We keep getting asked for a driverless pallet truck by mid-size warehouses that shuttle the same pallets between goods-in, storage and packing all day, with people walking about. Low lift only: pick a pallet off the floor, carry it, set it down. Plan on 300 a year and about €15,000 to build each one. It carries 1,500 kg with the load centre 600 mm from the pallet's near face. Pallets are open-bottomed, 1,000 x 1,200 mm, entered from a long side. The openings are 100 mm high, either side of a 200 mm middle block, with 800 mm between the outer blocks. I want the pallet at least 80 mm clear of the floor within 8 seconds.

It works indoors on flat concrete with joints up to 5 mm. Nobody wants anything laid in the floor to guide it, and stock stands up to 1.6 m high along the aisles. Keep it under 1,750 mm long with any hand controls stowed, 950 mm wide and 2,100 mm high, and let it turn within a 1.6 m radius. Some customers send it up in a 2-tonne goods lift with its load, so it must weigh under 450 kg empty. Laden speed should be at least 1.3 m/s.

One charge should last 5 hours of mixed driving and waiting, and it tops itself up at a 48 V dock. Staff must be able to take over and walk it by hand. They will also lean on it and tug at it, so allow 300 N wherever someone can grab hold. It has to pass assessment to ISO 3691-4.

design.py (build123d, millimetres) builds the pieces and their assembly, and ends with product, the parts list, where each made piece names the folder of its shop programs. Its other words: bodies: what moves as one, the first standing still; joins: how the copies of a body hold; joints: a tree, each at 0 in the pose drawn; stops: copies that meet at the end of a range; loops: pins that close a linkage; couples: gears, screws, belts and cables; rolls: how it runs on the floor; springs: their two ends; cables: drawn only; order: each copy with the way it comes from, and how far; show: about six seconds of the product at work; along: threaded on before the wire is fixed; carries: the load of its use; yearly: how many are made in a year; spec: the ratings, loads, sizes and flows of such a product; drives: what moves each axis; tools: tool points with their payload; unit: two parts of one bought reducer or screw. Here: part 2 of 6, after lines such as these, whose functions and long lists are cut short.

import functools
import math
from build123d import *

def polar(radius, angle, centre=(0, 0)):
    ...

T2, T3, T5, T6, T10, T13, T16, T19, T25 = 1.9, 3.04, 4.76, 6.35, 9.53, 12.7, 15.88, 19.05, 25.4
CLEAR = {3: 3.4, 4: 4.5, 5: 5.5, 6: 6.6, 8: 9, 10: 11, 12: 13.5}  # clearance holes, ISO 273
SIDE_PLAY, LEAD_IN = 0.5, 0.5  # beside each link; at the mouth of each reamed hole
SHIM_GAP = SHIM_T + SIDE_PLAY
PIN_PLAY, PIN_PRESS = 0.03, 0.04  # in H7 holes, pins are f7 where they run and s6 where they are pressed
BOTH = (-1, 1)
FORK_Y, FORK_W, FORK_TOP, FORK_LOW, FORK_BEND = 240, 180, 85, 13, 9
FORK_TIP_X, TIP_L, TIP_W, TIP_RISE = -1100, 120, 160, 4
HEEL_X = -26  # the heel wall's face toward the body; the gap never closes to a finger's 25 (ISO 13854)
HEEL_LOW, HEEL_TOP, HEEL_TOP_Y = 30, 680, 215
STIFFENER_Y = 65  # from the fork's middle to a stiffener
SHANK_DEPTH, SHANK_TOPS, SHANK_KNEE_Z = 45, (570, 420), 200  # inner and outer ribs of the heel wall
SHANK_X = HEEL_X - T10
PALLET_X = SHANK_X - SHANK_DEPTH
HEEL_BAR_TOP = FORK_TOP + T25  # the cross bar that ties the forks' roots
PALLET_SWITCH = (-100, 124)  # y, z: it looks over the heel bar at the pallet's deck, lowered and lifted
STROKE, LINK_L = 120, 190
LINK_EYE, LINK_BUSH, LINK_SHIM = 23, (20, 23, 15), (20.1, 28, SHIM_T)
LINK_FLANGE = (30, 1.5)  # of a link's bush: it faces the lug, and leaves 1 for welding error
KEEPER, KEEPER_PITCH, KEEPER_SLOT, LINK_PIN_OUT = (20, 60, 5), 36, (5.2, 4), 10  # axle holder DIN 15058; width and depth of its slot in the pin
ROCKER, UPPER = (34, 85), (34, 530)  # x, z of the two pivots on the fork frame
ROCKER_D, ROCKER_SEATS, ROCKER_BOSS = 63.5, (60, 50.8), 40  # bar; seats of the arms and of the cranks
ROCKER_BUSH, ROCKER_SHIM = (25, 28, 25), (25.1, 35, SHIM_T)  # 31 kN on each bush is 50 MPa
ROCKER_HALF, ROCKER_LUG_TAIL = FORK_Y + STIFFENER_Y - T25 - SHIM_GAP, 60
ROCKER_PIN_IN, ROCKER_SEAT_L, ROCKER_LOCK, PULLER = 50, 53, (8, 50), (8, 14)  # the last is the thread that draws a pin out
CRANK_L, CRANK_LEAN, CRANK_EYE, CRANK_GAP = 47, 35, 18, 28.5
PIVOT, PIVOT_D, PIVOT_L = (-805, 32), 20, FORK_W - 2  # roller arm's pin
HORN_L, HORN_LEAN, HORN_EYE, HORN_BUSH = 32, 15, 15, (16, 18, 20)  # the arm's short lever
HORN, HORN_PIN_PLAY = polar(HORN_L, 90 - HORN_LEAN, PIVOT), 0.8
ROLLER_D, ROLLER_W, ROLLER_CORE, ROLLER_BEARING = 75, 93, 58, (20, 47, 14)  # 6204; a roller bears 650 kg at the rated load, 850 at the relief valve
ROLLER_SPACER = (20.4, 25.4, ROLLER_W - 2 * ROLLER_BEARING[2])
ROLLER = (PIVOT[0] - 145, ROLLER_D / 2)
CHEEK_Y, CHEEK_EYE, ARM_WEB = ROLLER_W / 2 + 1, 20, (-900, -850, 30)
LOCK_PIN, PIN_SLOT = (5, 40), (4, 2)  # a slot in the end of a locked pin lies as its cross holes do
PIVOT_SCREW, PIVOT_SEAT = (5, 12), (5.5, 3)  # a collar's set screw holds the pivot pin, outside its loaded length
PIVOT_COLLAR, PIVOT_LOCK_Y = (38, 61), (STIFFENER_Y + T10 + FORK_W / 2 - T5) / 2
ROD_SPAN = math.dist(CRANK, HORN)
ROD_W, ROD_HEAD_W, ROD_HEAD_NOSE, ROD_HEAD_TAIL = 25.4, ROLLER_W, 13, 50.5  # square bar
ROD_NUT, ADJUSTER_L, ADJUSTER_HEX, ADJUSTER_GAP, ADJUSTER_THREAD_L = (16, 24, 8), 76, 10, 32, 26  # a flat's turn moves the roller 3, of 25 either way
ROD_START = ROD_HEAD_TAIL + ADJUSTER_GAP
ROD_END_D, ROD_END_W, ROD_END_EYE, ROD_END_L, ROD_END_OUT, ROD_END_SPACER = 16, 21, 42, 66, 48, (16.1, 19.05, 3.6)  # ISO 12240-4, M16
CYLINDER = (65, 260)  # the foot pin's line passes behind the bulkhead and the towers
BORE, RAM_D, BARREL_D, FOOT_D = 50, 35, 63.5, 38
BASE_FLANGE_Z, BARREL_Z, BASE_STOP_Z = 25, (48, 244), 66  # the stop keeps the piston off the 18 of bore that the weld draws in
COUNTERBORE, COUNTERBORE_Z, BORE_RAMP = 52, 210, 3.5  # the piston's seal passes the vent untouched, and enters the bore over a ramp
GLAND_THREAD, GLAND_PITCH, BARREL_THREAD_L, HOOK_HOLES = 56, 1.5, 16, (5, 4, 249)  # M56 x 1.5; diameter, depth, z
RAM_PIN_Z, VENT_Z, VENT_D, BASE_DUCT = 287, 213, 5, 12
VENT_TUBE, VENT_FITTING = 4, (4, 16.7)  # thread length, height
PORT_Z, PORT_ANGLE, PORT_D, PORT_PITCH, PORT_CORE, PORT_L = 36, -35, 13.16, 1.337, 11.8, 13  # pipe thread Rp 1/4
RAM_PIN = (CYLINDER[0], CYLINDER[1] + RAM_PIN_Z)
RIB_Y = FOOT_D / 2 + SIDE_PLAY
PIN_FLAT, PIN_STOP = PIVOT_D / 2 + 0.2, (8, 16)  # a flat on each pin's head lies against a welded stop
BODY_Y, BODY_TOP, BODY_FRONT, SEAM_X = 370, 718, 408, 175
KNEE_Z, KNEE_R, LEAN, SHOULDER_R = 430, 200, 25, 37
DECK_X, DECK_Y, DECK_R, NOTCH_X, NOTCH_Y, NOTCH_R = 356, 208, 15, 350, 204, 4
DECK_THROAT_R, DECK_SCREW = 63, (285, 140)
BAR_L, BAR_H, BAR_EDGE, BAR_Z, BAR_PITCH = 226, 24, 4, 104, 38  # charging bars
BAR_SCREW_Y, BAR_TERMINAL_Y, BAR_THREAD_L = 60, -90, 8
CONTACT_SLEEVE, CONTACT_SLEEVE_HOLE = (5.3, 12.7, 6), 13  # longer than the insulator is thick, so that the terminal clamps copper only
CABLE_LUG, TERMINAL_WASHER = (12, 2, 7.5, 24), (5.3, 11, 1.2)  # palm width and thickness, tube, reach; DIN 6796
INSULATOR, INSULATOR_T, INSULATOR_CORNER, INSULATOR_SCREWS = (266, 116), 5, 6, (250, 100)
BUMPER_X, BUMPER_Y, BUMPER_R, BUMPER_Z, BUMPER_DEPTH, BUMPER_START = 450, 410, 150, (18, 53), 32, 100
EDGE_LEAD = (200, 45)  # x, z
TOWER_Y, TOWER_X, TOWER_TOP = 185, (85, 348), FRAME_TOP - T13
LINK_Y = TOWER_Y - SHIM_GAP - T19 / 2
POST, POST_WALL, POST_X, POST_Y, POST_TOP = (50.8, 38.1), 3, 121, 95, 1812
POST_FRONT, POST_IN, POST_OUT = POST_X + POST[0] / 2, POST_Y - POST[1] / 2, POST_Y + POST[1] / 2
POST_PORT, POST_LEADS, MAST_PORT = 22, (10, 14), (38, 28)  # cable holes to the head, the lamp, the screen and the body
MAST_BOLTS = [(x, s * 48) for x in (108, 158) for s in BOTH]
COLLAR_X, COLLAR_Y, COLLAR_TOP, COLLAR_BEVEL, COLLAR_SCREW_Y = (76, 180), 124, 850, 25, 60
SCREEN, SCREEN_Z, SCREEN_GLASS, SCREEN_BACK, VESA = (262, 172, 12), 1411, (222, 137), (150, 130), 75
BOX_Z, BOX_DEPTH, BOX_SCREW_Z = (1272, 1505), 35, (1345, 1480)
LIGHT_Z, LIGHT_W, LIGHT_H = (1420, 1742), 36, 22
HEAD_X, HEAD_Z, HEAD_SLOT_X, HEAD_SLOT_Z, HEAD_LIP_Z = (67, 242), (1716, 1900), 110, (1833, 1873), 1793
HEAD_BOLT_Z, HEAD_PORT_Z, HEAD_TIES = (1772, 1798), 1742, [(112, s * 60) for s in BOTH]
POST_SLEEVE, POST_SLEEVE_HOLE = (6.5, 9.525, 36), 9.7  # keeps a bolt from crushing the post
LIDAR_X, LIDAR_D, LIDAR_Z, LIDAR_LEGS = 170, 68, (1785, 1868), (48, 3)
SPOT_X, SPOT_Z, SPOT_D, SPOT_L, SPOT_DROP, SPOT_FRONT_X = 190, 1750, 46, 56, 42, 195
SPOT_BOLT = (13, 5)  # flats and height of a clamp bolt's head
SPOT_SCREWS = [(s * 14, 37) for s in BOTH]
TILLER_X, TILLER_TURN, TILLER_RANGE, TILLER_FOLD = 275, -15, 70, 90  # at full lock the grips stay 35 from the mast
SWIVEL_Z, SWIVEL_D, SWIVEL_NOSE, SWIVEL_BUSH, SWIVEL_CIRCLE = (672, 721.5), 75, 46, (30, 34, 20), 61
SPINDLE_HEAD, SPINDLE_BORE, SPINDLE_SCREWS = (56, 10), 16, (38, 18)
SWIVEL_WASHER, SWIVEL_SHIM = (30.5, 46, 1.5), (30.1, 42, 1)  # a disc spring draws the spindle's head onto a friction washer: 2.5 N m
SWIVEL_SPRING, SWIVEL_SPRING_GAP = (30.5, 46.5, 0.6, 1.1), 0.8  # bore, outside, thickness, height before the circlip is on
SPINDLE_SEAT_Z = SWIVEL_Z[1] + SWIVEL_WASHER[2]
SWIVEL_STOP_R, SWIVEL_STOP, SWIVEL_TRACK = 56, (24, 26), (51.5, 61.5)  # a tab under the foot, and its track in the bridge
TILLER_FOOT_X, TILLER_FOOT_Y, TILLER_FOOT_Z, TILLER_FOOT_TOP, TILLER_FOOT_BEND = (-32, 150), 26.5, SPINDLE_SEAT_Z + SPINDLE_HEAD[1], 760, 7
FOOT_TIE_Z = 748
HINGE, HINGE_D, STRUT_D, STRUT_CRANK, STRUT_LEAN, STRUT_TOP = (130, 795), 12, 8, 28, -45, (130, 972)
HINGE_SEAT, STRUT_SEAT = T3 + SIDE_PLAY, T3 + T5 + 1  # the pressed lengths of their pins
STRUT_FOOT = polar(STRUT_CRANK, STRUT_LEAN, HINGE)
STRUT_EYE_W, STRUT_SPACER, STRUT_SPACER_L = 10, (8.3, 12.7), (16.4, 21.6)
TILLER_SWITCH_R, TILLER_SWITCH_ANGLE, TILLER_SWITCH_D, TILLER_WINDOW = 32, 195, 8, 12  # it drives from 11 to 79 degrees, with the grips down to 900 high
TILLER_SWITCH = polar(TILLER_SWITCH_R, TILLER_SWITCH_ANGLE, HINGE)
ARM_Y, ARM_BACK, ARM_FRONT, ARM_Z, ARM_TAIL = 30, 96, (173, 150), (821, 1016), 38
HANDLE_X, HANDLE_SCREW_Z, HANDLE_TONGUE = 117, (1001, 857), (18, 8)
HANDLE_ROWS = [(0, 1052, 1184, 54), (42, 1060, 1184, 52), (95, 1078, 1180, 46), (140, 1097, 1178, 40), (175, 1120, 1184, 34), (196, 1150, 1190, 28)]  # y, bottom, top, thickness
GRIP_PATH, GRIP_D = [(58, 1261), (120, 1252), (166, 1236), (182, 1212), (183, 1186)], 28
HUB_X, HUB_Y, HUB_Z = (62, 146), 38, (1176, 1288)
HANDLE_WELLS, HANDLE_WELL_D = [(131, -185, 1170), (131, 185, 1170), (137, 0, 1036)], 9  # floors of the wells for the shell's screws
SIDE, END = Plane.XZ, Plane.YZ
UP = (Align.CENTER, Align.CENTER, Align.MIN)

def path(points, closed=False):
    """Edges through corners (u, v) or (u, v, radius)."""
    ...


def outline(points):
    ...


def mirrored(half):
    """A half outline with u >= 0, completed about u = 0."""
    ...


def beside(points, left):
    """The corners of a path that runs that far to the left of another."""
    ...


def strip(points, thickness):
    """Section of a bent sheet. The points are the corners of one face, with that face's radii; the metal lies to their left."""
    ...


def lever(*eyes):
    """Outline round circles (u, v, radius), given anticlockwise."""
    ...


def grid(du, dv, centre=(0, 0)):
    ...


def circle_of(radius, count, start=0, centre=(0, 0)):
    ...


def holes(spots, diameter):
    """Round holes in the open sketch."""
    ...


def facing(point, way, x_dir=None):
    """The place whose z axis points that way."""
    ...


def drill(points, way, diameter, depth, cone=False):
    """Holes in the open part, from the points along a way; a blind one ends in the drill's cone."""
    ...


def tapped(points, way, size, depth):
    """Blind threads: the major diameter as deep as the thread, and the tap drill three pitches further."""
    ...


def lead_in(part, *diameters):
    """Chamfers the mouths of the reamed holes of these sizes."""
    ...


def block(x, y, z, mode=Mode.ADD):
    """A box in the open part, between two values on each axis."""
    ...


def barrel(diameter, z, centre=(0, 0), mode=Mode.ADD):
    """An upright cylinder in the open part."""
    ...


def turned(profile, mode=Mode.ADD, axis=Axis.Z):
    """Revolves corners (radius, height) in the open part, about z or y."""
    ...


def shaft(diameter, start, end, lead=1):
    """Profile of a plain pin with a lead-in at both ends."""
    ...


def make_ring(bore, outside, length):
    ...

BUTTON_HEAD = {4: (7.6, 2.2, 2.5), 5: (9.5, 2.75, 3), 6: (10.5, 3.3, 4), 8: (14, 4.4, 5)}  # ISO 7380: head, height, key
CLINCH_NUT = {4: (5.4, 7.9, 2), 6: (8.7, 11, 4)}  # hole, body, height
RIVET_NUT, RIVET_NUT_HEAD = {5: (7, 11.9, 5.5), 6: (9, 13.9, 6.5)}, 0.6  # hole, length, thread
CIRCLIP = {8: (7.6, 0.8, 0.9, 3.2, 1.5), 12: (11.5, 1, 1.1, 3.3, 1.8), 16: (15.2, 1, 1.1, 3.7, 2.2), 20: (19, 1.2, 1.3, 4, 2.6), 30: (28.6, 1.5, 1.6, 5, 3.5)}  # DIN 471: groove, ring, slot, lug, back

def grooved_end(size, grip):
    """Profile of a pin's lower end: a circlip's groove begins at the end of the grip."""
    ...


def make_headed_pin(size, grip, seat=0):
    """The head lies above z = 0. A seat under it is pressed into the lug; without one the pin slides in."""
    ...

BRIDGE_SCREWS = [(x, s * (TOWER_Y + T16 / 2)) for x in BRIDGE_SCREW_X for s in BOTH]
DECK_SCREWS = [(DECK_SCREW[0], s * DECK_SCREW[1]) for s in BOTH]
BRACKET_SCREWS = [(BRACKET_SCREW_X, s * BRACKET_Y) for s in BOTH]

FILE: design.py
def make_deck():
    """It comes off with the cover: two screws out, a little up, then forward past the tiller."""
    with BuildPart() as deck:
        with BuildSketch():
            add(outline([(SEAM_X + 1, -DECK_Y), (DECK_X, -DECK_Y, DECK_R), (DECK_X, DECK_Y, DECK_R), (SEAM_X + 1, DECK_Y)]))
            holes(DECK_SCREWS + BRACKET_SCREWS, CLEAR[6])
            holes(BRIDGE_SCREWS, BUTTON_HEAD[8][0] + 3)
            SlotCenterToCenter(2 * TILLER_X, 2 * DECK_THROAT_R, mode=Mode.SUBTRACT)
            add(outline(collar_plan(-1)), mode=Mode.SUBTRACT)
        extrude(amount=T3)
    return deck.part


# Bumper and charging bars


def bumper_plan(inset):
    return beside([(BUMPER_START, -BUMPER_Y), (BUMPER_X, -BUMPER_Y, BUMPER_R), (BUMPER_X, BUMPER_Y, BUMPER_R), (BUMPER_START, BUMPER_Y)], inset)


def make_bumper_carrier():
    with BuildPart() as carrier:
        with BuildSketch(Plane.XY.offset(BUMPER_Z[0] + 1)):
            add(strip(bumper_plan(BUMPER_DEPTH), T3))
        extrude(amount=BUMPER_Z[1] - BUMPER_Z[0] - 2)
        drill([(EDGE_LEAD[0], BUMPER_DEPTH - BUMPER_Y, EDGE_LEAD[1])], (0, 1, 0), 6, T3)
    return carrier.part


def make_safety_edge():
    low, high = BUMPER_Z
    back = BUMPER_DEPTH - BUMPER_Y
    with BuildPart() as edge:
        with BuildSketch(END.offset(BUMPER_START)):
            add(outline([(back, low), (back, high), (-BUMPER_Y, high, 16), (-BUMPER_Y, low, 16)]))
            holes([(17 - BUMPER_Y, (low + high) / 2)], 18)  # the contact strip's chamber
        sweep(path=Wire(path(bumper_plan(0))))
    return edge.part


BAR_SCREWS = [(s * BAR_SCREW_Y, BAR_Z + k * BAR_PITCH) for k in (-1, 0, 1) for s in BOTH]
BAR_TERMINALS = [(BAR_TERMINAL_Y, k * BAR_PITCH) for k in (-1, 0, 1)]  # minus, pilot, plus


def make_charging_bar():
    with BuildPart() as bar:
        with BuildSketch():
            SlotOverall(BAR_L, BAR_H)
        extrude(amount=T13)
        fillet(bar.edges().group_by(Axis.Z)[-1], BAR_EDGE)
        tapped([(x, 0, 0) for x in (BAR_TERMINAL_Y, -BAR_SCREW_Y, BAR_SCREW_Y)], (0, 0, 1), 5, BAR_THREAD_L)
    return bar.part


def make_insulator():
    with BuildPart() as plate:
        with BuildSketch():
            RectangleRounded(*INSULATOR, INSULATOR_CORNER)
            holes([(y, z - BAR_Z) for y, z in BAR_SCREWS] + grid(*INSULATOR_SCREWS), CLEAR[5])
            holes(BAR_TERMINALS, CONTACT_SLEEVE_HOLE)
        extrude(amount=INSULATOR_T)
    return plate.part


def make_contact_sleeve():
    return make_ring(*CONTACT_SLEEVE)


def make_cable_lug():
    """Its palm lies on z = 0, and its lead leaves along -x."""
    width, thick, tube, reach = CABLE_LUG
    with BuildPart() as lug:
        with BuildSketch():
            add(lever((0, 0, width / 2), (-reach / 2, 0, tube / 2)))
            Circle(TERMINAL_WASHER[0] / 2, mode=Mode.SUBTRACT)
        extrude(amount=thick)
        with BuildSketch(END.offset(-reach)):
            with Locations((0, tube / 2)):
                Circle(tube / 2)
        extrude(amount=reach / 2)
    return lug.part


# Mast

MAST_FOOT_TOP = BODY_TOP + T13
LIGHT_SCREW_Z, LIGHT_LEAD_Z = (LIGHT_Z[0] - 10, LIGHT_Z[1] + 10), LIGHT_Z[0] + 30


def collar_plan(inset=0.0):
    (rear, front), y, bevel = COLLAR_X, COLLAR_Y, COLLAR_BEVEL
    return beside([(rear, -y), (front - bevel, -y, 3 * T2), (front, bevel - y, 3 * T2), (front, y - bevel, 3 * T2), (front - bevel, y, 3 * T2), (rear, y)], inset)


def make_mast_foot():
    with BuildPart() as foot:
        with BuildSketch():
            add(outline([(max(p[0], COLLAR_X[0] + T2), *p[1:]) for p in collar_plan(T2 + 0.5)]))
            holes(MAST_BOLTS, CLEAR[10])
            with Locations(*((POST_X, s * POST_Y) for s in BOTH)):
                SlotOverall(*MAST_PORT, mode=Mode.SUBTRACT)
        extrude(amount=T13)
        tapped([(COLLAR_X[0] + T2, s * COLLAR_SCREW_Y, T13 / 2) for s in BOTH], (1, 0, 0), 5, 12)
    return foot.part


def make_post(side):
    """The post on one side of y."""
    with BuildPart() as post:
        with BuildSketch(Plane.XY.offset(MAST_FOOT_TOP)):
            RectangleRounded(*POST, 2 * POST_WALL)
            RectangleRounded(POST[0] - 2 * POST_WALL, POST[1] - 2 * POST_WALL, POST_WALL, mode=Mode.SUBTRACT)
        extrude(amount=POST_TOP - MAST_FOOT_TOP)
        outer, front, inward = side * POST[1] / 2, POST[0] / 2, Vector(0, -side, 0)
        drill([(0, outer, z) for z in HEAD_BOLT_Z], inward, POST_SLEEVE_HOLE, POST_WALL)
        drill([(0, -outer, z) for z in HEAD_BOLT_Z], -inward, CLEAR[6], POST_WALL)
        drill([(0, outer, z) for z in LIGHT_SCREW_Z], inward, RIVET_NUT[5][0], POST_WALL)
        drill([(0, outer, LIGHT_LEAD_Z)], inward, POST_LEADS[0], POST_WALL)
        drill([(0, -outer, HEAD_PORT_Z)], -inward, POST_PORT, POST_WALL)
        drill([(front, 0, z) for z in BOX_SCREW_Z], (-1, 0, 0), RIVET_NUT[6][0], POST_WALL)
        if side < 0:
            drill([(front, 0, SCREEN_Z)], (-1, 0, 0), POST_LEADS[1], POST_WALL)
    return post.part


def make_left_post():
    return make_post(-1)


def make_right_post():
    return make_post(1)


def make_post_sleeve():
    return make_ring(*POST_SLEEVE)


def make_post_cap():
    with BuildPart() as cap:
        with BuildSketch():
            RectangleRounded(POST[0] - 3, POST[1] - 3, 4.5)
            Circle(1.5, mode=Mode.SUBTRACT)  # vent
        extrude(amount=T3)
    return cap.part


def make_collar():
    with BuildPart() as collar:
        with BuildSketch(Plane.XY.offset(BODY_TOP + 0.5)):
            add(strip(collar_plan(), T2))
        extrude(amount=COLLAR_TOP - BODY_TOP - 0.5)
    return collar.part


def make_collar_top():
    """Lid and back of the collar."""
    rear, y = COLLAR_X[0], COLLAR_Y - T2
    with BuildPart() as top:
        with BuildSketch(SIDE):
            add(strip([(rear + 2 * T2, COLLAR_TOP), (rear, COLLAR_TOP, 2 * T2), (rear, BODY_TOP + 0.5)], T2))
        extrude(amount=y, both=True)
        with BuildSketch(Plane.XY.offset(COLLAR_TOP)):
            add(outline([(max(p[0], rear + 2 * T2), *p[1:]) for p in collar_plan(T2)]))
            with Locations(*((POST_X, s * POST_Y) for s in BOTH)):
                RectangleRounded(POST[0] + 2, POST[1] + 2, 2 * T3, mode=Mode.SUBTRACT)
        extrude(amount=-T2)
        drill([(rear, s * COLLAR_SCREW_Y, BODY_TOP + T13 / 2) for s in BOTH], (1, 0, 0), CLEAR[5], T2)
    return top.part


def make_screen_box():
    """A tray with its floor on the posts; z points away from them, y up, from the screen's middle."""
    low, high, bend = BOX_Z[0] - SCREEN_Z, BOX_Z[1] - SCREEN_Z, 2 * T2
    with BuildPart() as box:
        with BuildSketch(SIDE.offset(bend - high)):
            add(strip([(-POST_OUT, BOX_DEPTH), (-POST_OUT, 0, bend), (POST_OUT, 0, bend), (POST_OUT, BOX_DEPTH)], T2))
        extrude(amount=high - low - 2 * bend)
        with BuildSketch(END):
            add(strip([(low, BOX_DEPTH), (low, 0, bend), (high, 0, bend), (high, BOX_DEPTH)], T2))
        extrude(amount=POST_OUT - bend, both=True)
        with BuildSketch():
            with GridLocations(VESA, VESA, 2, 2):
                Circle(CLEAR[4] / 2)
            with Locations(*((s * POST_Y, z - SCREEN_Z) for s in BOTH for z in BOX_SCREW_Z)):
                Circle(CLEAR[6] / 2)
            with Locations((-POST_Y, 0)):
                Circle(POST_LEADS[1] / 2)
        extrude(amount=T2, mode=Mode.SUBTRACT)
    return box.part


def make_screen_apron():
    low, high = BOX_Z[0] - SCREEN_Z + T2, -SCREEN[1] / 2 + 4
    with BuildPart() as apron:
        block((T2 - POST_OUT, POST_OUT - T2), (low, high), (BOX_DEPTH - T2, BOX_DEPTH))
    return apron.part


def make_screen():
    with BuildPart() as screen:
        with BuildSketch(Plane.XY.offset(BOX_DEPTH + 0.5)):
            RectangleRounded(*SCREEN[:2], 6)
        extrude(amount=SCREEN[2])
        with BuildSketch(Plane.XY.offset(BOX_DEPTH + 0.5 + SCREEN[2])):
            RectangleRounded(SCREEN[0] - 8, SCREEN[1] - 8, 3)
        extrude(amount=-2, mode=Mode.SUBTRACT)
        with BuildSketch(Plane.XY.offset(T2)):
            RectangleRounded(*SCREEN_BACK, 8)
        extrude(amount=BOX_DEPTH)
        drill([(*p, T2) for p in grid(VESA, VESA)], (0, 0, 1), 4, 10)  # VESA 75
    return screen.part


def make_screen_bezel():
    with BuildPart() as bezel:
        with BuildSketch():
            RectangleRounded(SCREEN[0] - 8, SCREEN[1] - 8, 3)
            Rectangle(*SCREEN_GLASS, mode=Mode.SUBTRACT)
        extrude(amount=2)
    return bezel.part


def make_screen_glass():
    with BuildPart() as glass:
        Box(SCREEN_GLASS[0] - 2, SCREEN_GLASS[1] - 2, 1.5, align=UP)
    return glass.part


def make_light_base():
    """z points away from the post, y up, from the bar's middle."""
    with BuildPart() as base:
        with BuildSketch():
            Rectangle(LIGHT_W, LIGHT_Z[1] - LIGHT_Z[0])
            SlotCenterToCenter(LIGHT_SCREW_Z[1] - LIGHT_SCREW_Z[0], 16, rotation=90)
            holes([(0, z - sum(LIGHT_Z) / 2) for z in LIGHT_SCREW_Z], CLEAR[5])
        extrude(amount=3)
    return base.part


def make_light_lens():
    with BuildPart() as lens:
        block((-LIGHT_W / 2, LIGHT_W / 2), ((LIGHT_Z[0] - LIGHT_Z[1]) / 2, (LIGHT_Z[1] - LIGHT_Z[0]) / 2), (3, LIGHT_H))
        fillet(lens.edges().group_by(Axis.Z)[-1], 8)
    return lens.part


HEAD_IN = POST_IN - T3
PAN_X = (HEAD_X[0] + T3 + 0.5, HEAD_X[1] - 3)
SPOT_HOLES = [(SPOT_X + u, SPOT_Z + v) for u, v in SPOT_SCREWS]
SPOT_FRONT_HOLES = [(SPOT_FRONT_X - v, u) for u, v in SPOT_SCREWS]
PAN_SCREWS = [(x, HEAD_Z[0] + 16) for x in (81, 226)]


def make_head_side():
    (rear, front), (low, top), (floor, roof), bend = HEAD_X, HEAD_Z, HEAD_SLOT_Z, 2 * T3
    with BuildPart() as side:
        with BuildSketch(SIDE):
            slot = [(front, floor, bend), (HEAD_SLOT_X, floor, 4), (HEAD_SLOT_X, roof, 4), (front, roof)]
            add(outline([(rear, low), (PAN_X[1], low), (PAN_X[1], HEAD_LIP_Z), (front, HEAD_LIP_Z), *slot, (front, top, bend), (rear, top, bend)]))
            holes([(POST_X, z) for z in HEAD_BOLT_Z], CLINCH_NUT[6][0])
            holes(SPOT_HOLES, CLINCH_NUT[4][0])
            holes(PAN_SCREWS, CLEAR[4])
            holes([(POST_X, HEAD_PORT_Z)], POST_PORT)
            holes([(SPOT_X, SPOT_Z)], 8)  # the projector's lead
        extrude(amount=T3 / 2, both=True)
    return side.part


def make_head_cap():
    """Back and roof of the head, with a lip turned down at the front."""
    (rear, front), (low, top), bend = HEAD_X, HEAD_Z, 2 * T3
    with BuildPart() as cap:
        with BuildSketch(SIDE):
            add(strip([(front, HEAD_SLOT_Z[1]), (front, top, bend), (rear, top, bend), (rear, low)], T3))
        extrude(amount=HEAD_IN, both=True)
    return cap.part


def make_head_deck():
    (rear, front), floor = HEAD_X, HEAD_SLOT_Z[0]
    with BuildPart() as deck:
        with BuildSketch(SIDE):
            add(strip([(front, HEAD_LIP_Z), (front, floor, 2 * T3), (rear + T3, floor)], T3))
        extrude(amount=HEAD_IN, both=True)
        drill([(LIDAR_X, 0, floor)], (0, 0, -1), LIDAR_D + 4, T3)
        drill([(*p, floor) for p in HEAD_TIES], (0, 0, -1), CLINCH_NUT[4][0], T3)
    return deck.part


PAN_TOP = HEAD_Z[0] + T2
LIDAR_FEET = circle_of(*LIDAR_LEGS, 180, (LIDAR_X, 0))
LIDAR_PLATE_Z = PAN_TOP + 60


def make_head_pan():
    """Closes the head from below and carries the lidar."""
    (rear, front), y, low, bend = PAN_X, HEAD_IN - 0.1, HEAD_Z[0], 2 * T2
    with BuildPart() as pan:
        with BuildSketch(SIDE):
            add(strip([(rear, low), (front, low, bend), (front, HEAD_LIP_Z - 1)], T2))
        extrude(amount=y - bend, both=True)
        for x in ((rear, POST_X - 22), (SPOT_X + 14, front - bend)):
            extrude(END.offset(x[0]) * strip([(-y, low + 26), (-y, low, bend), (y, low, bend), (y, low + 26)], T2), x[1] - x[0])
        drill([(x, -y, z) for x, z in PAN_SCREWS], (0, 1, 0), CLINCH_NUT[4][0], 2 * y)
        drill([(*p, low) for p in LIDAR_FEET], (0, 0, 1), CLEAR[4], T2)
        drill([(*p, low) for p in SPOT_FRONT_HOLES], (0, 0, 1), CLINCH_NUT[4][0], T2)
        drill([(SPOT_FRONT_X, 0, low)], (0, 0, 1), 8, T2)
    return pan.part


def make_lidar_plate():
    """Three-point levelling plate"""
    with BuildPart() as plate:
        with BuildSketch():
            Circle(LIDAR_LEGS[0] + 8)
            holes(circle_of(*LIDAR_LEGS, 180) + circle_of(22, 2, 90), CLEAR[4])
            Circle(9, mode=Mode.SUBTRACT)
        extrude(amount=T3)
    return plate.part


def make_lidar():
    top, r = LIDAR_Z[1] - LIDAR_PLATE_Z - T3, LIDAR_D / 2
    with BuildPart() as lidar:
        turned([(0, 0), (r, 0), (r, top - 32), (r - 3, top - 30), (r - 7, top - 4), (r - 5, top - 4), (r - 5, top, 2), (0, top)])
        drill([(*p, 0) for p in circle_of(22, 2, 90)], (0, 0, 1), 4, 10)
    return lidar.part


SPOT_AIM = Pos(0, 0, SPOT_DROP - 10) * Rot(55, 0, 0)


def make_spot():
    """Line projector on its stirrup: z points away from the wall, and it shines toward -y."""
    r = SPOT_D / 2
    with BuildPart() as spot:
        with BuildSketch(SIDE):
            add(strip([(-r - 2, SPOT_DROP), (-r - 2, 0, 4), (r + 2, 0, 4), (r + 2, SPOT_DROP)], 2))
        extrude(amount=10, both=True)
        block((-21, 21), (0, SPOT_SCREWS[0][1] + 6), (0, 2))
        with Locations(SPOT_AIM):
            Cylinder(r, SPOT_L - 12)
            Cylinder(5, SPOT_D + 2, rotation=(0, 90, 0))  # trunnions
        drill([(*p, 0) for p in SPOT_SCREWS], (0, 0, 1), CLEAR[4], 2)
    return spot.part


def make_spot_bolt():
    """The head of a clamp bolt; its shank is inside the unit."""
    flats, high = SPOT_BOLT
    with BuildPart() as bolt:
        barrel(flats + 3, (0, 1.5))
        with BuildSketch(Plane.XY.offset(1.5)):
            RegularPolygon(flats / 2, 6, major_radius=False)
        extrude(amount=high)
    return bolt.part


def make_spot_lens():
    r = SPOT_D / 2 - 3
    with BuildPart() as lens:
        turned([(0, 0), (r, 0), (r, 12, 11), (0, 12)])
    return lens.part


# Tiller

ARM_LEAN = math.degrees(math.atan2(ARM_FRONT[0] - ARM_FRONT[1], ARM_Z[1] - ARM_Z[0]))
HANDLE_SCREWS, SPIGOT_Y = [(HANDLE_X - 6, z) for z in HANDLE_SCREW_Z], ARM_Y - T3 - 0.1
HANDLE_LEADS = [(HANDLE_X + 2, s * 14, STRUT_TOP[1] + 30) for s in BOTH]  # sockets of the belly button and of the keys
CREEP_KEY, LIFT_KEY = (44, 22), (22, 24)
CREEP_KEY_PLACE = facing((HUB_X[1] - 0.5, 0, 1227), (1, 0, 0), (0, 1, 0))
LIFT_KEY_PLACES = [facing((HUB_X[0] + 6, s * 13, 1240), (-1, 0, 0), (0, 1, 0)) for s in BOTH]


def make_tiller_foot():
    (rear, front), y, low = TILLER_FOOT_X, TILLER_FOOT_Y, TILLER_FOOT_Z
    with BuildPart() as foot:
        with BuildSketch(END.offset(rear)):
            add(strip([(-y, TILLER_FOOT_TOP), (-y, low, TILLER_FOOT_BEND + T5), (y, low, TILLER_FOOT_BEND + T5), (y, TILLER_FOOT_TOP)], T5))
        extrude(amount=front - rear)
        fillet(foot.edges().filter_by(Axis.Y).group_by(Axis.Z)[-1].group_by(Axis.X)[0], 8)
        drill([(*p, low) for p in grid(*SPINDLE_SCREWS)], (0, 0, 1), CLEAR[6], T5)
        drill([(0, 0, low)], (0, 0, 1), SPINDLE_BORE, T5)
    return foot.part


def make_foot_end():
    """Closes the front of the foot."""
    y, low = TILLER_FOOT_Y - T5, TILLER_FOOT_Z + T5
    with BuildPart() as end:
        with BuildSketch(END):
            add(outline([(-y, TILLER_FOOT_TOP), (-y, low, TILLER_FOOT_BEND), (y, low, TILLER_FOOT_BEND), (y, TILLER_FOOT_TOP)]))
            holes([(0, FOOT_TIE_Z)], 4)  # M4
        extrude(amount=-T5)
    return end.part


def make_swivel_stop():
    """Hangs under the foot"""
    width, drop = SWIVEL_STOP
    with BuildPart() as stop:
        block((-T6 / 2, T6 / 2), (-width / 2, width / 2), (-drop, 0))
    return stop.part


def make_tiller_lug():
    """Stands on a flange of the foot."""
    (x, z), front, low = HINGE, TILLER_FOOT_X[1], TILLER_FOOT_TOP
    with BuildPart() as lug:
        with BuildSketch(SIDE):
            add(outline([(x - 42, low), (front, low), (front + 13, low + 14, 8), (x + 16, z + 20, 15), (x - 36, z + 20, 15)]))
            holes([HINGE], HINGE_D)
            holes([STRUT_FOOT], STRUT_D)
            holes([TILLER_SWITCH], TILLER_SWITCH_D)  # M8 x 1
        extrude(amount=T5 / 2, both=True)
    return lug.part


def make_tiller_cheek():
    low = HINGE[1] - ARM_TAIL
    with BuildPart() as cheek:
        with BuildSketch(SIDE):
            add(outline([(ARM_BACK, ARM_Z[1]), (ARM_BACK, low, 20), (ARM_FRONT[0] - 6, low, 24), *zip(ARM_FRONT, ARM_Z)]))
            holes([HINGE], HINGE_D)
            holes([STRUT_TOP], STRUT_D)
            holes(HANDLE_SCREWS, CLEAR[6])
            track = (polar(STRUT_CRANK, STRUT_LEAN + a, HINGE) for a in (0.4, TILLER_FOLD / 2, TILLER_FOLD - 0.4))
            SlotArc(Edge.make_three_point_arc(*track), STRUT_D + 0.4, mode=Mode.SUBTRACT)  # its ends are the tiller's stops
            with Locations((ARM_BACK, TILLER_SWITCH[1])):  # upright and right down, the switch sees no steel and the brake falls
                SlotCenterToCenter(2 * (TILLER_SWITCH[0] - ARM_BACK), TILLER_WINDOW, mode=Mode.SUBTRACT)
            x, z = polar(TILLER_SWITCH_R, TILLER_SWITCH_ANGLE + TILLER_FOLD, HINGE)
            with Locations((x, low)):
                SlotCenterToCenter(2 * (z - low), TILLER_WINDOW, rotation=90, mode=Mode.SUBTRACT)
        extrude(amount=T3 / 2, both=True)
    return cheek.part


def make_tiller_front():
    """z runs up the cheeks' leaning edge."""
    with BuildPart() as front:
        block((-T3, 0), (T3 - ARM_Y, ARM_Y - T3), (0, math.dist(*zip(ARM_FRONT, ARM_Z))))
    return front.part


def make_tiller_back():
    with BuildPart() as back:
        block((ARM_BACK, ARM_BACK + T2), (T3 - ARM_Y, ARM_Y - T3), (ARM_Z[0] + 14, ARM_Z[1] - 1))
    return back.part


@functools.cache
def make_handle():
    """The head's shell, with the steel spigot that stands in the arm."""
    (back, front), (low, top) = HUB_X, HUB_Z
    with BuildPart() as handle:
        for y, z0, z1, thick in [(-y, *rest) for y, *rest in HANDLE_ROWS[:0:-1]] + HANDLE_ROWS:
            with BuildSketch(SIDE.offset(-y)):
                with Locations((HANDLE_X, (z0 + z1) / 2)):
                    RectangleRounded(thick, z1 - z0, 0.46 * thick)
        loft()
        for s in BOTH:  # sockets for the grips
            with Locations((HANDLE_X, s * GRIP_PATH[-1][0], 0)):
                add(Solid.revolve(SIDE * outline([(0, 1140), (GRIP_D / 2 + 4, 1140, 16), (GRIP_D / 2 + 4, GRIP_PATH[-1][1] + 6, 2), (0, GRIP_PATH[-1][1] + 6)]), 360, Axis.Z))
        with BuildSketch(SIDE):  # spine and switch pod
            add(outline([(HANDLE_X - 19, ARM_Z[1] + 3), (HANDLE_X + 24, ARM_Z[1] + 3), (HANDLE_X + 29, low - 30, 200), (front, low + 30), (front + 2, top - 26, 8), (front - 18, top - 4, 10), (back + 12, top - 4, 14), (back, top - 50, 30), (HANDLE_X - 32, low - 20, 60)]))
        spine = extrude(amount=HUB_Y - 8, both=True, mode=Mode.PRIVATE)
        add(spine.solid().fillet(6, spine.edges().filter_by(lambda e: abs(e.center().Y) > 1 and e.center().Z > ARM_Z[1] + 4)))
        with Locations((HANDLE_X - 12, 0, top - 44)):
            pod = Box(78, 2 * HUB_Y + 6, 74, mode=Mode.PRIVATE)
        add(pod.solid().fillet(14, pod.edges()))
        block((ARM_BACK + T2 + 0.5, HANDLE_X + 22), (-SPIGOT_Y, SPIGOT_Y), (STRUT_TOP[1] + 14, ARM_Z[1] + 3))
        drill(HANDLE_LEADS, (0, 0, -1), 11, 20)
        for s in BOTH:
            (x, z), (wide, thick) = HANDLE_SCREWS[1], HANDLE_TONGUE
            block((x - wide / 2, x + wide / 2), (s * SPIGOT_Y, s * (SPIGOT_Y - thick)), (z - 10, ARM_Z[1]))
            drill([(x, s * SPIGOT_Y, z) for x, z in HANDLE_SCREWS], (0, -s, 0), 6, thick)
        drill(HANDLE_WELLS, (1, 0, 0), HANDLE_WELL_D, 10)
        drill(HANDLE_WELLS, (-1, 0, 0), 4, 8)
        drill([(front + 6, y, z) for y in (-16, 0, 16) for z in (1182, 1196)], (-1, 0, 0), 6, 8)  # horn openings
        for size, places in ((CREEP_KEY, [CREEP_KEY_PLACE]), (LIFT_KEY, LIFT_KEY_PLACES)):
            with BuildSketch(*places):
                RectangleRounded(*size, 5)
            extrude(amount=10, mode=Mode.SUBTRACT)
    return handle.part


def make_grip():
    """The grip at +y, about the handle's middle plane."""
    with BuildPart() as grip:
        with BuildLine(END) as line:
            Spline(*GRIP_PATH[:-1], (GRIP_PATH[-1][0], GRIP_PATH[-1][1] + 6), tangents=[(1, 0), (0, -1)])
        with BuildSketch(Plane(origin=line.line @ 0, z_dir=line.line % 0)):
            Circle(GRIP_D / 2)
        sweep()
    return grip.part


def make_throttle():
    """Thumb wheel with two wings, about its own axis y."""
    with BuildPart() as throttle:
        with BuildSketch(SIDE):
            Circle(20)
            for angle in (35, 145):
                add(lever((0, 0, 12), (*polar(32, angle), 4)))
        extrude(amount=(GRIP_PATH[0][0] - HUB_Y - 3) / 2, both=True)
    return throttle.part


def make_belly_button():
    (back, front), top = HUB_X, HUB_Z[1]
    with BuildPart() as button:
        with BuildSketch(SIDE):
            add(outline([(front + 4, top - 22), (front - 10, top + 10, 18), (back + 18, top + 10, 18), (back + 6, top - 16), (back + 16, top - 16), (front - 10, top - 22)]))
        extrude(amount=HUB_Y - 7, both=True)
        add(make_handle(), mode=Mode.SUBTRACT)
    return button.part


def make_handle_key(width, height):
    with BuildPart() as key:
        with BuildSketch():
            RectangleRounded(width, height, 5)
        extrude(amount=4)
        fillet(key.edges().group_by(Axis.Z)[-1], 2)
    return key.part


def make_swivel_housing():
    (low, top), bore = SWIVEL_Z, SWIVEL_BUSH[1] / 2
    with BuildPart() as housing:
        turned([(bore + 0.5, low), (SWIVEL_D / 2 - 1, low), (SWIVEL_D / 2, low + 1), (SWIVEL_D / 2, TOWER_TOP), (SWIVEL_NOSE / 2, TOWER_TOP), (SWIVEL_NOSE / 2, top - 1), (SWIVEL_NOSE / 2 - 1, top), (bore + 0.5, top), (bore, top - 0.5), (bore, low + 0.5)])
        drill([(*p, low) for p in circle_of(SWIVEL_CIRCLE / 2, 4, 45)], (0, 0, 1), CLEAR[6], TOWER_TOP - low)
        tapped([(-SWIVEL_CIRCLE / 2, s * 7, low) for s in BOTH], (0, 0, 1), 3, 10)
    return housing.part


SPINDLE_CLIP_Z = SWIVEL_Z[0] - SWIVEL_SPRING_GAP - SWIVEL_SHIM[2] - CIRCLIP[30][1]


def make_spindle():
    r, (groove, _, slot, _, _), clip = (SWIVEL_BUSH[0] - PIN_PLAY) / 2, CIRCLIP[30], SPINDLE_CLIP_Z
    head, top, low, bore = SPINDLE_HEAD[0] / 2, TILLER_FOOT_Z, SWIVEL_Z[0] - 16, SPINDLE_BORE / 2
    with BuildPart() as spindle:
        turned([(bore, low), (r - 1, low), (r, low + 1), (r, clip), (groove / 2, clip), (groove / 2, clip + slot), (r, clip + slot), (r, SPINDLE_SEAT_Z), (head, SPINDLE_SEAT_Z), (head, top - 1), (head - 1, top), (bore, top)])
        drill([(*p, top) for p in grid(*SPINDLE_SCREWS)], (0, 0, -1), 6, SPINDLE_HEAD[1])  # M6
    return spindle.part


def make_disc_spring(bore, outside, thickness, height):
    """It stands on its inner edge."""
    with BuildPart() as spring:
        turned([(bore / 2, 0), (outside / 2, height - thickness), (outside / 2, height), (bore / 2, thickness)])
    return spring.part


def make_angle_reader():
    """Hangs under the swivel housing, beside the magnet ring"""
    with BuildPart() as reader:
        block((-SWIVEL_CIRCLE / 2 - 8, -21.5), (-12, 12), (-16, 0))
        barrel(SWIVEL_SPRING[1] + 3, (-4, 0), mode=Mode.SUBTRACT)
        drill([(-SWIVEL_CIRCLE / 2, s * 7, 0) for s in BOTH], (0, 0, -1), CLEAR[3], 16)
    return reader.part


STRUT_L = math.dist(STRUT_FOOT, STRUT_TOP)


def make_strut_tube():
    """Gas spring: its upper eye is the origin, and it runs along z"""
    with BuildPart() as tube:
        turned([(0, 20), (9, 20, 2), (9, 122, 2), (4.05, 122), (4.05, 28), (0, 28)])
        with BuildSketch(SIDE):
            add(lever((0, 0, 8), (0, 18, 5)))
            Circle(STRUT_D / 2 + 0.05, mode=Mode.SUBTRACT)
        extrude(amount=STRUT_EYE_W / 2, both=True)
    return tube.part


def make_strut_rod():
    with BuildPart() as rod:
        barrel(8, (80, STRUT_L - 7))
        with BuildSketch(SIDE):
            with Locations((0, STRUT_L)):
                Circle(8)
                Circle(STRUT_D / 2 + 0.05, mode=Mode.SUBTRACT)
        extrude(amount=STRUT_EYE_W / 2, both=True)
    return rod.part


def make_lower_strut_spacer():
    return make_ring(*STRUT_SPACER, STRUT_SPACER_L[0])


def make_upper_strut_spacer():
    return make_ring(*STRUT_SPACER, STRUT_SPACER_L[1])


# Fork frame and lift linkage


def make_heel_wall():
    inner, outer = FORK_Y - FORK_W / 2, FORK_Y + FORK_W / 2
    with BuildPart() as wall:
        with BuildSketch(END):
            add(outline(mirrored([(inner, HEEL_LOW), (inner, FORK_TOP), (outer, FORK_TOP), (outer, KNEE_Z, 150), (HEEL_TOP_Y, HEEL_TOP, 30)])))
            holes([PALLET_SWITCH], 12)  # M12 x 1
        extrude(amount=-T10)
    return wall.part

def make_shank(foot, top, knee, end_depth):
    """Stands over a fork's stiffener, and carries the wall's bending into it."""
    with BuildPart() as shank:
        with BuildSketch(SIDE):
            add(outline([(SHANK_X, foot), (SHANK_X, top), (SHANK_X - end_depth, top, 6), (PALLET_X, knee, 60), (PALLET_X, foot)]))
        extrude(amount=T13 / 2, both=True)
    return shank.part


def make_inner_shank():
    return make_shank(HEEL_BAR_TOP, SHANK_TOPS[0], SHANK_TOPS[0] - 60, SHANK_DEPTH - 10)


def make_outer_shank():
    return make_shank(FORK_TOP, SHANK_TOPS[1], SHANK_KNEE_Z, 10)


def make_heel_rib():
    """Between the inner shanks, level with the ram's pin."""
    y = FORK_Y - STIFFENER_Y - (T10 + T13) / 2
    with BuildPart() as rib:
        block((PALLET_X + 6, SHANK_X), (-y, y), (-T13 / 2, T13 / 2))
    return rib.part


def make_heel_bar():
    """Lies on both forks, between the outer shanks. The rods push inboard of the rocker's bushes, and it keeps them from spreading the forks."""
    y = SHANK_Y[1] - T13 / 2
    with BuildPart() as bar:
        block((PALLET_X, SHANK_X), (-y, y), (FORK_TOP, HEEL_BAR_TOP))
    return bar.part


def make_stiffener():
    rear, top = FORK_TIP_X + TIP_L + 5, FORK_TOP - T5
    with BuildPart() as stiffener:
        with BuildSketch(SIDE):
            add(outline([(rear, FORK_LOW + 12), (PIVOT[0] - 40, FORK_LOW - 1, 60), (PIVOT[0] + 40, FORK_LOW - 1, 60), (PIVOT[0] + 140, FORK_LOW + 2), (HEEL_X, FORK_LOW + 2), (HEEL_X, top), (rear, top)]))
            holes([PIVOT], PIVOT_D)
        extrude(amount=T10 / 2, both=True)
        lead_in(stiffener, PIVOT_D)
    return stiffener.part


def make_pivot_collar():
    """It is shut in between a stiffener and the fork's side, and the fork's top keeps it from turning."""
    with BuildPart() as collar:
        with BuildSketch(SIDE):
            with Locations((PIVOT[0], FORK_LOW)):
                RectangleRounded(*PIVOT_COLLAR, 4, align=(Align.CENTER, Align.MIN))
            holes([PIVOT], PIVOT_D)
        extrude(amount=T10 / 2, both=True)
        drill([(PIVOT[0], 0, PIVOT[1])], (0, 0, -1), PIVOT_SCREW[0], PIVOT[1])  # M5
        lead_in(collar, PIVOT_D)
    return collar.part


def make_rocker_lug():
    """Butts on the heel wall, and its tail laps an outer stiffener; its lower edge leaves the crank pin's line free."""
    (x, z), eye, tail, under = ROCKER, 30, HEEL_X - ROCKER_LUG_TAIL, FORK_TOP - T5 - 4
    with BuildPart() as lug:
        with BuildSketch(SIDE):
            add(outline([(tail, 24, 5), (HEEL_X, 24), (x + eye, z - 24, 26), (x + eye, z + eye, 26), (HEEL_X, z + 45), (HEEL_X, under, 3), (tail, under, 5)]))
            holes([ROCKER], ROCKER_BUSH[1])
        extrude(amount=T25 / 2, both=True)
        lead_in(lug, ROCKER_BUSH[1])
    return lug.part


KEEPER_EDGE = KEEPER_SLOT[1] - LINK_BUSH[0] / 2
KEEPER_HOLES = [(KEEPER_EDGE - KEEPER[0] / 2, s * KEEPER_PITCH / 2) for s in BOTH]


def make_keeper():
    """About the axis of its pin."""
    with BuildPart() as keeper:
        with BuildSketch():
            with Locations((KEEPER_EDGE, 0)):
                Rectangle(*KEEPER[:2], align=(Align.MAX, Align.CENTER))
            holes(KEEPER_HOLES, CLEAR[8])
        extrude(amount=KEEPER[2])
    return keeper.part


def make_link_bush():
    """Its flange lies on z = 0."""
    (bore, outside, length), (flange, thick) = LINK_BUSH, LINK_FLANGE
    with BuildPart() as liner:
        turned([(bore / 2, -length), (outside / 2, -length), (outside / 2, 0), (flange / 2, 0), (flange / 2, thick), (bore / 2, thick, 0.9 * thick)])
    return liner.part


def make_link_lug():
    x, z = UPPER
    with BuildPart() as lug:
        with BuildSketch(SIDE):
            add(outline([(HEEL_X, z - 55), (x + LINK_EYE + 1, z - 22, 20), (x + LINK_EYE + 1, z + 24, 20), (HEEL_X, z + 40)]))
            holes([UPPER], LINK_BUSH[0])
            holes([(x + u, z + v) for u, v in KEEPER_HOLES], 8)  # M8
        extrude(amount=T16 / 2, both=True)
        lead_in(lug, LINK_BUSH[0])
    return lug.part


def make_pocket_rib():
    (x, z), eye, top, clear = RAM_PIN, 27, RAM_PIN[1] + 22, CYLINDER[0] - BARREL_D / 2 - 9
    with BuildPart() as rib:
        with BuildSketch(SIDE):
            add(outline([(HEEL_X, 330), (HEEL_X + 17, 330), (clear, 400, 40), (clear, z - eye, 8), (x + eye, z - eye, 22), (x + eye, top, 22), (HEEL_X, top)]))
            holes([RAM_PIN], PIVOT_D)
        extrude(amount=T13 / 2, both=True)
        lead_in(rib, PIVOT_D)
    return rib.part


def make_upper_link():
    """Along x from its pin on the fork frame."""
    with BuildPart() as link:
        with BuildSketch(SIDE):
            add(lever((0, 0, LINK_EYE), (LINK_L, 0, LINK_EYE)))
            holes([(0, 0), (LINK_L, 0)], LINK_BUSH[1])
        extrude(amount=T19 / 2, both=True)
        lead_in(link, LINK_BUSH[1])
    return link.part


ROCKER_SHOULDERS = (LINK_Y - T19 / 2, FORK_Y - CRANK_GAP / 2 - T13)


def make_rocker_shaft():
    """Along z. Arms and inner cranks stand against its shoulders; no weld lies on a crank seat's inner part, so each bends with 85 MPa at most."""
    (arm, crank), (inner, outer) = (d / 2 for d in ROCKER_SEATS), ROCKER_SHOULDERS
    half = [(ROCKER_D / 2, inner), (arm, inner), (arm, outer), (crank, outer), (crank, ROCKER_HALF - 1), (crank - 1, ROCKER_HALF), (0, ROCKER_HALF)]
    with BuildPart() as rocker:
        turned([(r, -z) for r, z in half[::-1]] + half)
        for s in BOTH:
            drill([(0, 0, s * ROCKER_HALF)], (0, 0, -s), ROCKER_BUSH[0] - 0.5, ROCKER_SEAT_L, cone=True)
            drill([(0, 0, s * ROCKER_HALF)], (0, 0, -s), ROCKER_BUSH[0], ROCKER_SEAT_L)
            drill([(crank, 0, s * FORK_Y)], (-1, 0, 0), ROCKER_LOCK[0], 2 * crank)
        chamfer([e for e in rocker.edges().filter_by(GeomType.CIRCLE) if e.radius < crank - 2 and abs(e.arc_center.Z) > ROCKER_HALF - 1], LEAD_IN)
    return rocker.part


def make_rocker_plate(seat, length, eye, hole, thickness):
    with BuildPart() as plate:
        with BuildSketch(SIDE):
            add(lever((0, 0, ROCKER_BOSS), (length, 0, eye)))
            holes([(0, 0)], seat + 0.3)
            holes([(length, 0)], hole)
        extrude(amount=thickness / 2, both=True)
        lead_in(plate, hole)
    return plate.part


def make_rocker_arm():
    return make_rocker_plate(ROCKER_SEATS[0], LINK_L, LINK_EYE, LINK_BUSH[1], T19)


def make_crank():
    return make_rocker_plate(ROCKER_SEATS[1], CRANK_L, CRANK_EYE, ROD_END_D, T13)


def slot_end(top):
    """The slot that a pin is turned by, along x."""
    width, depth = PIN_SLOT
    block((-20, 20), (-width / 2, width / 2), (top - depth, top), Mode.SUBTRACT)


ROCKER_PIN_OUT = SHIM_GAP + T25 + 3


def make_rocker_pin():
    """z = 0 is the end of the rocker shaft."""
    with BuildPart() as pin:
        turned(shaft(ROCKER_BUSH[0] - PIN_PLAY, -ROCKER_PIN_IN, ROCKER_PIN_OUT))
        drill([(-20, 0, FORK_Y - ROCKER_HALF)], (1, 0, 0), ROCKER_LOCK[0], 40)
        tapped([(0, 0, ROCKER_PIN_OUT)], (0, 0, -1), *PULLER)
        slot_end(ROCKER_PIN_OUT)
    return pin.part


LINK_GRIP, CRANK_GRIP, CYLINDER_GRIP, TILLER_GRIP = T19 + T16 + 2 * SHIM_GAP, CRANK_GAP + 2 * T13 + SIDE_PLAY, 2 * (RIB_Y + T13) + SIDE_PLAY, 2 * ARM_Y + SIDE_PLAY


def make_link_pin():
    """It slides into its lug, whose outer face is z = 0; a keeper in its slot holds it, and keeps it from turning."""
    r = (LINK_BUSH[0] - PIN_PLAY) / 2
    with BuildPart() as pin:
        turned([*grooved_end(LINK_BUSH[0], LINK_GRIP), (r, LINK_PIN_OUT - 1), (r - 1, LINK_PIN_OUT), (0, LINK_PIN_OUT)])
        block((-2 * r, KEEPER_EDGE), (-r, r), (0, KEEPER_SLOT[0]), Mode.SUBTRACT)
        tapped([(0, 0, LINK_PIN_OUT)], (0, 0, -1), *PULLER)
    return pin.part


def make_crank_pin():
    return make_headed_pin(ROD_END_D, CRANK_GRIP, T13)


def make_cylinder_pin():
    """It slides through both lugs, and lies between its head and a circlip."""
    with BuildPart() as pin:
        add(make_headed_pin(PIVOT_D, CYLINDER_GRIP))
        tapped([pin.faces().sort_by(Axis.Z)[-1].center()], (0, 0, -1), *PULLER)
        split(bisect_by=END.offset(PIN_FLAT), keep=Keep.BOTTOM)
    return pin.part


def make_pin_stop():
    """About the axis of its pin."""
    with BuildPart() as stop:
        with BuildSketch():
            with Locations((PIN_FLAT + 0.1, 0)):
                Rectangle(*PIN_STOP, align=(Align.MIN, Align.CENTER))
        extrude(amount=T5)
    return stop.part


def make_hinge_pin():
    return make_headed_pin(HINGE_D, TILLER_GRIP, HINGE_SEAT)


def make_strut_pin():
    return make_headed_pin(STRUT_D, TILLER_GRIP, STRUT_SEAT)


def make_pivot_pin():
    """With a seat at each end, it fits either fork."""
    with BuildPart() as pin:
        turned(shaft(PIVOT_D - PIN_PLAY, -PIVOT_L / 2, PIVOT_L / 2))
        drill([(-PIVOT_D / 2, 0, s * PIVOT_LOCK_Y) for s in BOTH], (1, 0, 0), *PIVOT_SEAT, cone=True)
        slot_end(PIVOT_L / 2)
    return pin.part


def make_roller_axle():
    diameter, half = ROLLER_BEARING[0], CHEEK_Y + T16
    with BuildPart() as axle:
        turned(shaft(diameter - PIN_PLAY, -half, half))
        drill([(-diameter, 0, s * (half - T16 / 2)) for s in BOTH], (1, 0, 0), LOCK_PIN[0], 2 * diameter)
        slot_end(half)
    return axle.part


def make_horn_pin():
    """The stiffeners keep it in."""
    half = STIFFENER_Y - HORN_PIN_PLAY
    with BuildPart() as pin:
        turned(shaft(HORN_BUSH[0] - PIN_PLAY, -half, half))
    return pin.part


def make_arm_cheek():
    with BuildPart() as cheek:
        with BuildSketch(SIDE):
            add(lever((*PIVOT, CHEEK_EYE), (*HORN, HORN_EYE), (*ROLLER, CHEEK_EYE)))
            holes([PIVOT], LINK_BUSH[1])
            holes([HORN], HORN_BUSH[0])
            holes([ROLLER], ROLLER_BEARING[0])
        extrude(amount=T16 / 2, both=True)
        drill([(ROLLER[0], 0, 0)], (0, 0, 1), LOCK_PIN[0], FORK_TOP)
        lead_in(cheek, LINK_BUSH[1], HORN_BUSH[0], ROLLER_BEARING[0])
    return cheek.part


def make_arm_web():
    with BuildPart() as web:
        block(ARM_WEB[:2], (-CHEEK_Y, CHEEK_Y), (0, T10))
    return web.part


def make_roller_core():
    half, seat, wide = ROLLER_W / 2, ROLLER_BEARING[1] - 0.02, ROLLER_BEARING[2]  # N7
    with BuildPart() as core:
        turned([(seat / 2, -half), (ROLLER_CORE / 2, -half), (ROLLER_CORE / 2, half), (seat / 2, half), (seat / 2, half - wide), (20, half - wide), (20, wide - half), (seat / 2, wide - half)])
    return core.part


def make_tread(core, diameter, width):
    with BuildPart() as tread:
        turned([(core / 2, -width / 2), (diameter / 2, -width / 2, 4), (diameter / 2, width / 2, 4), (core / 2, width / 2)])
    return tread.part


def make_roller_spacer():
    return make_ring(*ROLLER_SPACER)


def make_push_rod():
    """Along x from the pin of the roller arm."""
    with BuildPart() as rod:
        with BuildSketch(END.offset(ROD_START)):
            Rectangle(ROD_W, ROD_W)
        extrude(amount=ROD_SPAN - ROD_END_OUT - ROD_START)
        tapped([(ROD_START, 0, 0)], (1, 0, 0), ROD_END_D, ADJUSTER_THREAD_L)
        tapped([(ROD_SPAN - ROD_END_OUT, 0, 0)], (-1, 0, 0), ROD_END_D, 38)
    return rod.part


def make_rod_head():
    with BuildPart() as head:
        block((-ROD_HEAD_NOSE, ROD_HEAD_TAIL), (-ROD_HEAD_W / 2, ROD_HEAD_W / 2), (-ROD_W / 2, ROD_W / 2))
        drill([(0, -ROD_HEAD_W / 2, 0)], (0, 1, 0), HORN_BUSH[1], ROD_HEAD_W)
        lead_in(head, HORN_BUSH[1])
        tapped([(ROD_HEAD_TAIL, 0, 0)], (-1, 0, 0), ROD_END_D, ADJUSTER_THREAD_L)  # left-hand
    return head.part


def make_adjuster():
    """Left-hand thread below, right-hand above. A spanner turns it from under the raised fork, with all pins in."""
    with BuildPart() as adjuster:
        turned(shaft(ROD_END_D, -ADJUSTER_L / 2, ADJUSTER_L / 2))
        with BuildSketch():
            RegularPolygon(ROD_NUT[1] / 2, 6, major_radius=False)
        extrude(amount=ADJUSTER_HEX / 2, both=True)
    return adjuster.part


def make_rod_end():
    """Its stud points down z; the ball's bore runs along y."""
    with BuildPart() as end:
        Cylinder(ROD_END_EYE / 2, 15, rotation=(90, 0, 0))
        turned([(0, -ROD_END_L), (6.6, -ROD_END_L), (8, 2 - ROD_END_L), (8, -26), (9, -23), (9.3, -17), (0, -17)])
        Sphere(14.32, mode=Mode.SUBTRACT)
    return end.part


def make_rod_end_ball():
    with BuildPart() as ball:
        Sphere(14.29)
        Box(40, ROD_END_W, 40, mode=Mode.INTERSECT)
        drill([(0, -20, 0)], (0, 1, 0), ROD_END_D, 40)
    return ball.part


def make_rod_end_spacer():
    return make_ring(*ROD_END_SPACER)


# Lift cylinder

PORT_WAY = Vector(*polar(1, PORT_ANGLE), 0)


def make_cylinder_base():
    r, foot, seat = BARREL_D / 2, FOOT_D / 2, BARREL_Z[0]
    with BuildPart() as base:
        turned([(0, -21), (foot - 2, -21), (foot, -19), (foot, BASE_FLANGE_Z), (r - 1, BASE_FLANGE_Z), (r, BASE_FLANGE_Z + 1), (r, seat - 2), (r - 2, seat), (BORE / 2 - 0.05, seat), (BORE / 2 - 0.05, seat + 3),
                (BORE / 2 - 2, seat + 5), (BORE / 2 - 2, BASE_STOP_Z - 1), (BORE / 2 - 3, BASE_STOP_Z), (0, BASE_STOP_Z)])
        drill([(0, -foot, 0)], (0, 1, 0), PIVOT_D, FOOT_D)
        drill([(0, 0, BASE_STOP_Z)], (0, 0, -1), BASE_DUCT, BASE_STOP_Z - PORT_Z + BASE_DUCT / 2, cone=True)
        drill([PORT_WAY * r + (0, 0, PORT_Z)], -PORT_WAY, PORT_D, PORT_L)
        drill([PORT_WAY * r + (0, 0, PORT_Z)], -PORT_WAY, PORT_CORE, r, cone=True)
    return base.part


def make_cylinder_barrel():
    (low, top), r, bore, wide, thread = BARREL_Z, BARREL_D / 2, BORE / 2, COUNTERBORE / 2, GLAND_THREAD / 2
    relief = top - BARREL_THREAD_L
    with BuildPart() as tube:
        turned([(bore, low), (r - 2, low), (r, low + 2), (r, top), (thread, top), (thread, relief), (thread + 0.3, relief), (thread + 0.3, relief - 3),
                (wide + 1, relief - 3), (wide, relief - 6), (wide, COUNTERBORE_Z), (bore, COUNTERBORE_Z - BORE_RAMP)])
        drill([(r, 0, VENT_Z)], (-1, 0, 0), VENT_D, 8)  # M5: the room over the piston breathes from the tank, and drains to it
    return tube.part


def make_vent_fitting():
    thread, high = VENT_FITTING
    with BuildPart() as fitting:
        turned([(0, -thread), (VENT_D / 2, -thread), (VENT_D / 2, 0), (4.9, 0), (4.9, high - 2.2), (4, high - 2.2), (4, high), (0, high)])
        with BuildSketch():
            RegularPolygon(5, 6, major_radius=False)
        extrude(amount=4)
        drill([(0, 0, high)], (0, 0, -1), 2.5, high + thread)
        drill([(0, 0, high)], (0, 0, -1), VENT_TUBE + 0.2, 15)
    return fitting.part
